We sell spares for the hub motors of electric scooters and bicycles, to motor factories and repair shops. We need a Hall sensor board that tells the motor controller where the rotor stands.

1. Volume is 200,000 a year. Works cost should be at most 0.90 euro, ready to fit. The cable is already in the motor.
2. The stator is 210 mm across, and a rotor with 30 pole pairs runs round its outside. At one end the stator's rim has three recesses, 10 degrees apart. Each is 4.5 mm wide, 1.8 mm deep radially and 4 mm long from the end face. The sensing parts are bonded in them and may not stand proud of the rim.
3. The controller needs three on/off signals, 120 electrical degrees apart, within 10 degrees.
4. The rest is tied over the end windings, which rise 10 mm above the end face. The motor cover is 16 mm above that face. Once fitted, the board must lie between radii of 92 and 104.5 mm and be no longer than 50 mm. The fitter may bend things into place by hand.
5. The supply is 5 V, with at most 40 mA available for the board, besides the pull-ups' current. The controller already has the supply filter and a 1 kilohm pull-up to 5 V on each signal.
6. Five stranded wires of 0.25 mm² are soldered on by hand, in the order supply, ground, signals A, B and C. Their joints need centres at least 5 mm apart.
7. Bending it into place must not short the circuits to each other or to the stator iron.
8. It works from -20 to 120 °C, under road vibration. The fitter supplies epoxy, ties and sealing compound.
9. We are a mid-sized electronics maker with placement lines, wave and robot soldering, cable assembly, moulding, potting and a small machine shop. We buy from makers of connectors, semiconductors, stampings, circuit boards, wire, tubing and labels.

**Design reasoning**

**What the motor fixes**

1. **Signals.** Ten mechanical degrees with 30 pole pairs are 10 × 30 = 300 electrical degrees. Three like sensors therefore switch at 0, 300 and 240 degrees. Inverting the middle one moves it by 180, which gives 0, 120 and 240.

2. **Electrical load.** A 1 kilohm pull-up at 5 V gives each output 5 mA to sink. The tracks carry only milliamps, so heat and voltage drop don't size the copper.

3. **Mechanical load.** In service the epoxy holds the sensors and the ties hold the board. The hard moment is fitting, when the fitter bends the connections and solders the wires.

**Reaching the rim from above the windings**

4. **Sensors on long leads.** Sensors mounted flat on the board would sit over 10 mm above the stator's end face, away from the recesses. Three loose sensors on flying wires would reach, but need nine wire joints at the bench. Leaded sensors soldered to one board reach the recesses and leave the fitter five joints.

5. **Flat TO-92 latches, bought.** The body is 4.1 × 1.5 × 3 mm, with a 0.05 mm gate scar on top, so it enters the recess. A latch holds its state as the field passes through zero. A switch that answers one pole only would release early and spoil the half-and-half signal. The end sensors turn on at a south pole and are black. The middle one turns on at a north pole and is white, so the two are easily told apart in assembly. Each sinks up to 25 mA.

6. **Height from the stock lead.** The leads are about 15 mm long. With 1.2 mm of board and 0.7 mm of tail, the body stands 13.15 mm from the board and nothing needs clipping. A body at the bottom of its recess has its lead face 4 - 3.05 = 0.95 mm below the stator's end face. The board then starts 12.2 mm above that face.

7. **Sensors on the motor's circle.** The rows stand on a radius of (210 - 1.5) / 2 = 104.25 mm, 10 degrees apart, each turned to face outward. The end rows are 18.10 mm aside and 1.58 mm back. A straight row would put the end bodies out of line with their recesses.

**An arc that still has to be pushed inward**

8. **Outline.** The board is 44.5 mm long and 10 mm from edge to edge. The outermost lead pads end 21.35 mm from the middle, which leaves 0.9 mm to the board's end. A rectangle with the same front edge would reach 2.3 mm further out at its corners. Both long edges have a radius of 105 mm, so boards nest on the panel; concentric edges would leave wedges of waste.

9. **The overhang.** With straight leads the convex edge stands 3.15 mm outside the rim, because the supply rail runs in front of the sensor rows. The fitter must move the board about 4 mm inward, to radii of about 94 to 104 mm. Over the 11.75 mm of lead between its straight ends this is a lean of asin(4 / 11.75) = 20 degrees, and it lowers the board by 0.7 mm.

10. **Force to bend.** Taking 300 N/mm² as the yield stress of a 0.38 mm square lead, its full bending moment is 300 × 0.38³ / 4 = 4.1 N·mm. Bent at both ends, it needs 2 × 4.1 / 11.75 = 0.7 N, or about 6 N for nine leads. That is light hand work.

**Five nets on two copper layers**

11. **Board.** It is two-layer FR4 with a green mask. Single-sided board is cheaper, but its tracks would have to weave round the pads, and its joints would hold on one face only while leads and wires are pulled. Plated holes hold through the full 1.2 mm.

12. **Tracks.** Signals and the supply rail lie on top; ground and the supply feed lie underneath. Tracks are 1 mm wide. The longest signal track is under 30 mm, so in 35 µm copper it has at most 1.72 × 10⁻⁸ × 0.03 / (0.001 × 0.000035) = 0.015 ohm. The rail's copper stays 0.8 mm from the convex edge. The tracks aren't drawn in the model yet.

13. **Lead holes.** The largest lead measures 0.65 mm across its corners. A plated hole of 0.85 mm clears it by 0.20 mm, and nine tails can enter together. The pads are 1.5 mm.

14. **Wire holes.** Holes of 0.9 mm in 1.7 mm pads take the stranded wire. Their 6.4 mm pitch gives room for a hand iron. They come filled with solder, so the fitter melts the bead and pushes the wire in.

15. **Nothing else on the board.** The controller has the filter and pull-ups, and the cable is soldered. Resistors, capacitors and a plug would only add cost against the 0.90 euro aim.

**Keeping nine leads apart**

16. **Sleeves.** At the body the leads are 1.27 mm apart, and they pass the iron edge of the recess. Each gets a PTFE tube, 0.9 mm outside and 0.7 mm inside, which bears soldering heat. Neighbouring sleeves clear each other by 0.37 mm at the body.

17. **The jig sets the height, not the sleeve.** A 0.9 mm tube has no sure seat on a 0.85 mm hole. The 13 mm sleeve therefore ends 0.1 mm short of the pad, and solder closes the gap. Sleeves must be cut to 0.1 mm. A saw that holds only 0.3 mm would leave the longest 0.2 mm too long, and it could lift the board off the jig.

**Making**

- Board: drilled, plated, etched, masked, tinned and routed in panels.
- Sensors: bought with leads fanned from 1.27 to 2.54 mm. The first 1 mm under the body stays straight, to spare the moulding.
- Sleeves: cut square from reeled tube, 1.8 million a year.
- Joints: lead-free SAC305 cored wire and a soldering robot. This keeps the parts in the jig that sets their height.

**Assembly, upside down**

1. Stand the sensors in the jig, leads up, white in the middle, sensing faces outward.
2. Slide a sleeve down each lead until it rests on the body.
3. Lower the board over the tails and clamp it on ledges 13.15 mm above the bodies' lead faces.
4. Solder nine lead joints and fill five wire pads.
5. Lift out, wash, test at 5 V against alternating poles, and pack so that the leads aren't crushed.

**Check against the brief**

1. Cost: not costed. Stock tube, bought latches, nested boards and the absence of a plug serve it. Parts and labour must be priced against 0.90 euro before release, and line capacity worked out for 200,000 a year.
2. Recesses: met. The body leaves 0.4 mm in width, 0.3 mm in depth and 0.95 mm in length.
3. Signals: the layout gives the 120 degree spacing. Side play of 0.2 mm either way costs each sensor 0.2 / 104.25 × 57.3 × 30 = 3.3 electrical degrees, so up to 6.6 between two signals. That leaves 3.4 of the 10 allowed, so the limit isn't shown to be met. The total error, with the latches' thresholds, has to be worked out from their data sheet and the magnets' field, then tested.
4. Room: length met at 44.5 mm of 50. The radial limit is missed as delivered, by 3.65 mm, and met only after the fitter's bend, at about 94 to 104.2 mm against 92 to 104.5. The board then lies 11.5 mm above the end face, and its 0.35 mm solder domes clear the windings by about 1.1 mm. Tails reach 14.1 mm with straight leads, under the 16 mm cover. Whether the bent leads pass the outer side of the windings is to be tested on a stator. The sleeves reach in to a radius of about 100 mm at the windings' height, so the buyer must give the outline there.
5. Supply: met, at most 3 × 10 = 30 mA of 40.
6. Wires: met, at 6.4 mm against 5.
7. Shorts: to be tested. The sleeves cover the leads from the body to the solder, but the recess edge could cut their 0.1 mm wall. If it does, they need a 0.2 mm wall, which still leaves 0.17 mm between them. Solder on both faces is bare, so the fitter must seal it.
8. Temperature: met for the latches, which are rated from -40 to 150 °C against -20 to 120. The board at 120 °C, and vibration, are to be tested, once the FR4 grade is chosen and the leads' fatigue worked out.

One hazard stays open. The fitter must hold each lead at its straight neck, through the sleeve, while bending, or the bend will form at the moulding. In the recess 0.95 mm of the 1 mm neck is out of reach, so a clamp must be designed for bending before bonding. The sleeves don't grip the leads; body and solder shut them in.

design.py (build123d, millimetres) builds the pieces and their assembly, and ends with product, the parts list, where each made piece names the folder of its shop programs.

FILE: design.py
"""Hall sensor board for a brushless hub motor: three latches on sleeved leads, five wire pads."""
from math import asin, degrees, sqrt

from build123d import *


# Board: its origin is the middle sensor's middle hole, on the underside
BOARD_L = 44.5
BOARD_W = 10
BOARD_T = 1.2
EDGE_R = 105  # both long edges alike, so that the boards nest on the panel
RIM_Y = 3.9  # crown of the convex edge

# Sensor rows: on one circle about the motor's axis, the sensing faces flush with the stator's rim
STATOR_D = 210
SENSOR_ANGLE = 10  # 300 electrical degrees with 30 pole pairs
HOLE_PITCH = 2.54
LEAD_HOLE = 0.85  # as plated: 0.2 over the corners of the largest lead
LEAD_PAD = 1.5
PAD_T = 0.05  # a pad's copper and tin are drawn with its solder

# Wire pads on an arc, from the left: +5 V, ground, signals A, B, C
WIRE_COUNT = 5
WIRE_PITCH = 6.4
WIRE_Y = -3.6
WIRE_R = 70
WIRE_HOLE = 0.9  # for 0.25 mm2 stranded wire
WIRE_PAD = 1.7

# Copper
SUPPLY_V = 5
TRACK_W = 1
RAIL_INSET = 1.3  # supply rail, from the convex edge
TRACK_A_LOW = -4.9  # y of signal A in front of its sensor
TRACK_A_HIGH = -1.5  # y of signal A behind the two supply pads
TRACK_A_TURNS = (-16, -6)  # x where it starts to rise and to fall
TRACK_B_Y = -1.8  # signal B, between its sensor and the middle wire pad

# Hall latch, flat TO-92 (TO-92S) with leads 15 long: the body enters the stator's recess
BODY_W = 4.1
BODY_H = 3
BODY_T = 1.5
BODY_CHAMFER = 0.75
BODY_EDGE_R = 0.12
BODY_DRAFT = 6  # both ways from the mould's seam, which lies in the plane of the leads
GATE_L, GATE_W, GATE_H = 1.8, 0.4, 0.05  # scar of the mould's gate, on top
LEAD_PITCH = 1.27
LEAD_W = 0.38
LEAD_NECK = 1  # straight under the body
LEAD_KNEE = 0.4  # straight above the board
LEAD_TAIL = 0.7  # the rest of the lead, under the board

# Sleeve: thin-walled PTFE tube, which bears the heat of soldering; it is shut in between solder and body
SLEEVE_D = 0.9
SLEEVE_BORE = 0.7  # passes the largest lead, 0.65 across corners, and vents the hole in soldering
SLEEVE_L = 13
SLEEVE_GAP = 0.1  # to the pad, so that the longest sleeve leaves the board on the jig; solder fills it

# Solder
RING_H = 0.08  # bulge of the ring round the foot of a sleeve
FILLET_TIP = 0.6  # under the board
BEAD_H = 0.35

SLEEVE_FOOT = PAD_T + SLEEVE_GAP
SENSOR_LIFT = SLEEVE_FOOT + SLEEVE_L  # board to sensor body, set by the soldering jig
SENSOR_R = (STATOR_D - BODY_T) / 2
ROWS = [Pos(0, -SENSOR_R) * Rot(0, 0, -k * SENSOR_ANGLE) * Pos(0, SENSOR_R) for k in (-1, 0, 1)]
LEAD_HOLES = [row * Pos(k * HOLE_PITCH, 0) for row in ROWS for k in (-1, 0, 1)]
WIRE_XS = [(k - WIRE_COUNT // 2) * WIRE_PITCH for k in range(WIRE_COUNT)]
WIRE_HOLES = [Pos(x, WIRE_Y - WIRE_R + sqrt(WIRE_R**2 - x**2)) for x in WIRE_XS]
CORNER_Y = RIM_Y - EDGE_R + sqrt(EDGE_R**2 - (BOARD_L / 2) ** 2)


def make_board():
    """Two-layer FR4 arc with parallel ends."""
    x = BOARD_L / 2
    with BuildPart() as board:
        with BuildSketch():
            with BuildLine():
                convex = RadiusArc((-x, CORNER_Y), (x, CORNER_Y), EDGE_R)
                concave = RadiusArc((-x, CORNER_Y - BOARD_W), (x, CORNER_Y - BOARD_W), EDGE_R)
                Line(convex @ 0, concave @ 0)
                Line(convex @ 1, concave @ 1)
            make_face()
        extrude(amount=BOARD_T)
        with Locations(*LEAD_HOLES):
            Hole(LEAD_HOLE / 2)
        with Locations(*WIRE_HOLES):
            Hole(WIRE_HOLE / 2)
    return board.part


def make_sensor():
    """Hall latch, bought with its leads fanned. z = 0 is the board's top; the sensing face looks to +y."""
    with BuildPart() as sensor:
        with BuildSketch(Plane.XZ), Locations((0, SENSOR_LIFT + BODY_H / 2)):
            Rectangle(BODY_W, BODY_H)
        extrude(amount=BODY_T / 2, both=True, taper=BODY_DRAFT)
        with BuildSketch(Plane.XY.offset(SENSOR_LIFT)) as plan:
            Rectangle(BODY_W, BODY_T)
            chamfer(plan.vertices().group_by(Axis.Y)[-1], BODY_CHAMFER)
        extrude(amount=BODY_H, mode=Mode.INTERSECT)
        fillet(sensor.edges().filter_by(Plane.XZ, reverse=True) + sensor.edges().group_by(Axis.Y)[0], BODY_EDGE_R)
        with BuildSketch(Plane.XY.offset(SENSOR_LIFT + BODY_H)):
            SlotOverall(GATE_L, GATE_W)
        extrude(amount=GATE_H, both=True)
        with BuildSketch(Plane.XZ):
            for k in (-1, 0, 1):
                path = [
                    (k * LEAD_PITCH, SENSOR_LIFT + BODY_H / 2),
                    (k * LEAD_PITCH, SENSOR_LIFT - LEAD_NECK),
                    (k * HOLE_PITCH, LEAD_KNEE),
                    (k * HOLE_PITCH, -BOARD_T - LEAD_TAIL),
                ]
                left = [(x - LEAD_W / 2, z) for x, z in path]
                right = [(x + LEAD_W / 2, z) for x, z in reversed(path)]
                Polygon(*left, *right, align=None)
        extrude(amount=LEAD_W / 2, both=True)
    return sensor.part


def make_sleeve():
    """Insulating tube, cut from the reel; centred on its origin."""
    with BuildPart() as sleeve:
        with BuildSketch():
            Circle(SLEEVE_D / 2)
            Circle(SLEEVE_BORE / 2, mode=Mode.SUBTRACT)
        extrude(amount=SLEEVE_L / 2, both=True)
    return sleeve.part


def make_solder_joint():
    """Solder round a lead: it fills the plated hole up to the sleeve, and rings its foot. z = 0 is the board's underside."""
    pad, hole, tip, foot = LEAD_PAD / 2, LEAD_HOLE / 2, FILLET_TIP / 2, SLEEVE_D / 2
    top = BOARD_T + SLEEVE_FOOT
    with BuildPart() as joint:
        with BuildSketch(Plane.XZ):
            with BuildLine():
                Polyline((pad, 0), (hole, 0), (hole, BOARD_T), (pad, BOARD_T))
                SagittaArc((pad, BOARD_T), (foot, top), -RING_H)
                Polyline((foot, top), (0, top), (0, -LEAD_TAIL), (tip, -LEAD_TAIL))
                RadiusArc((tip, -LEAD_TAIL), (pad, 0), LEAD_PAD)  # underside fillet
            make_face()
        revolve(axis=Axis.Z)
        with BuildSketch():
            Rectangle(LEAD_W, LEAD_W)
        extrude(amount=top, both=True, mode=Mode.SUBTRACT)
    return joint.part


def make_solder_bead():
    """Solder that tins a wire pad: it fills the hole and stands as a low dome on each face."""
    pad, hole = WIRE_PAD / 2, WIRE_HOLE / 2
    top = BOARD_T + BEAD_H
    with BuildPart() as bead:
        with BuildSketch(Plane.XZ):
            with BuildLine():
                Polyline((pad, 0), (hole, 0), (hole, BOARD_T), (pad, BOARD_T))
                TangentArc((0, top), (pad, BOARD_T), tangent=(1, 0))
                Line((0, top), (0, -BEAD_H))
                TangentArc((0, -BEAD_H), (pad, 0), tangent=(1, 0))  # underside dome
            make_face()
        revolve(axis=Axis.Z)
    return bead.part


def sleeve_place(k):
    """A sleeve on lead k (-1, 0, 1) of a sensor: it leans with the lead, from the solder to the body."""
    lean = degrees(asin((HOLE_PITCH - LEAD_PITCH) / SLEEVE_L))
    return Pos(k * (HOLE_PITCH + LEAD_PITCH) / 2, 0, SLEEVE_FOOT + SLEEVE_L / 2) * Rot(0, -k * lean, 0)


def down_lead(seat, k):
    """The way from which that sleeve is slid on."""
    return list(-(seat * sleeve_place(k)).z_axis.direction)


if __name__ == "__main__":
    board, sensor, sleeve = make_board(), make_sensor(), make_sleeve()
    joint, bead = make_solder_joint(), make_solder_bead()
    underside = Pos(0, 0, LEAD_TAIL)
    left, middle, right = seats = [underside * Pos(0, 0, BOARD_T) * row for row in ROWS]

    assembly = Compound(children=[
        underside * board,  # Board-1
        left * sensor,  # Black sensor-1
        middle * sensor,  # White sensor-1
        right * sensor,  # Black sensor-2
        *[seat * sleeve_place(k) * sleeve for seat in seats for k in (-1, 0, 1)],  # Sleeve
        *[underside * hole * joint for hole in LEAD_HOLES],  # Solder joint
        *[underside * hole * bead for hole in WIRE_HOLES],  # Solder bead
    ])

    sensors = ["Black sensor-1", "White sensor-1", "Black sensor-2"]
    sleeves = [f"Sleeve-{n + 1}" for n in range(len(LEAD_HOLES))]
    joints = [f"Solder joint-{n + 1}" for n in range(len(LEAD_HOLES))]
    beads = [f"Solder bead-{n + 1}" for n in range(WIRE_COUNT)]
    lead_l = SENSOR_LIFT + BOARD_T + LEAD_TAIL
    latch = f"Hall latch, flat TO-92, leads 15 long and ready fanned to {HOLE_PITCH}, 4.5 to 24 V, 25 mA open collector, -40 to 150 C"
    solder = {"bought": "lead-free solder SAC305", "material": "tin solder", "finish": "tin"}

    product = {
        "name": "Hall sensor board for a hub motor",
        "yearly": 200000,
        "part_of": "brushless hub motor",
        "stands": False,
        "mounted": ["Board-1", *sensors],  # the fitter ties the board to the stator and bonds the sensors in
        "pieces": {
            "Board": {"folder": "board", "material": "FR4", "finish": "#2fa87f plastic"},
            "Sleeve": {"folder": "sleeve", "material": "PTFE", "finish": "#1e9bf0 plastic", "flexible": True},
            "Black sensor": {"bought": f"{latch}, on at a south pole", "finish": "#303032 plastic", "grams": 0.11},
            # The opposite polarity turns 60 degree phasing into 120
            "White sensor": {"bought": f"{latch}, on at a north pole", "finish": "#e8e4d8 plastic", "grams": 0.11},
            "Solder joint": {**solder, "grams": 0.01},
            "Solder bead": {**solder, "grams": 0.01},
        },
        "bodies": {"board": ["Board-1"]},
        "joins": [
            *[[name, "Board-1", "solder"] for name in sensors + joints + beads],
            *[[name, sensors[n // 3], "solder"] for n, name in enumerate(joints)],
        ],
        # Built upside down: the sleeves lie against the bodies by their weight, and the jig holds the board clear of them
        "order": [
            {"put": sensors},  # leads up, in a jig with pockets on the stator's circle
            *[{"put": [name], "from": down_lead(seats[n // 3], n % 3 - 1), "travel": lead_l} for n, name in enumerate(sleeves)],
            {"put": ["Board-1"], "from": [0, 0, -1], "travel": 5},  # guided square, and clamped on the jig's ledges, which set the height
            {"put": joints + beads, "in_place": "poured"},  # by a soldering robot's iron, still in the jig
        ],
        "spec": {"volts": SUPPLY_V, "watts": 0.15, "size": [BOARD_L, None, None]},
    }
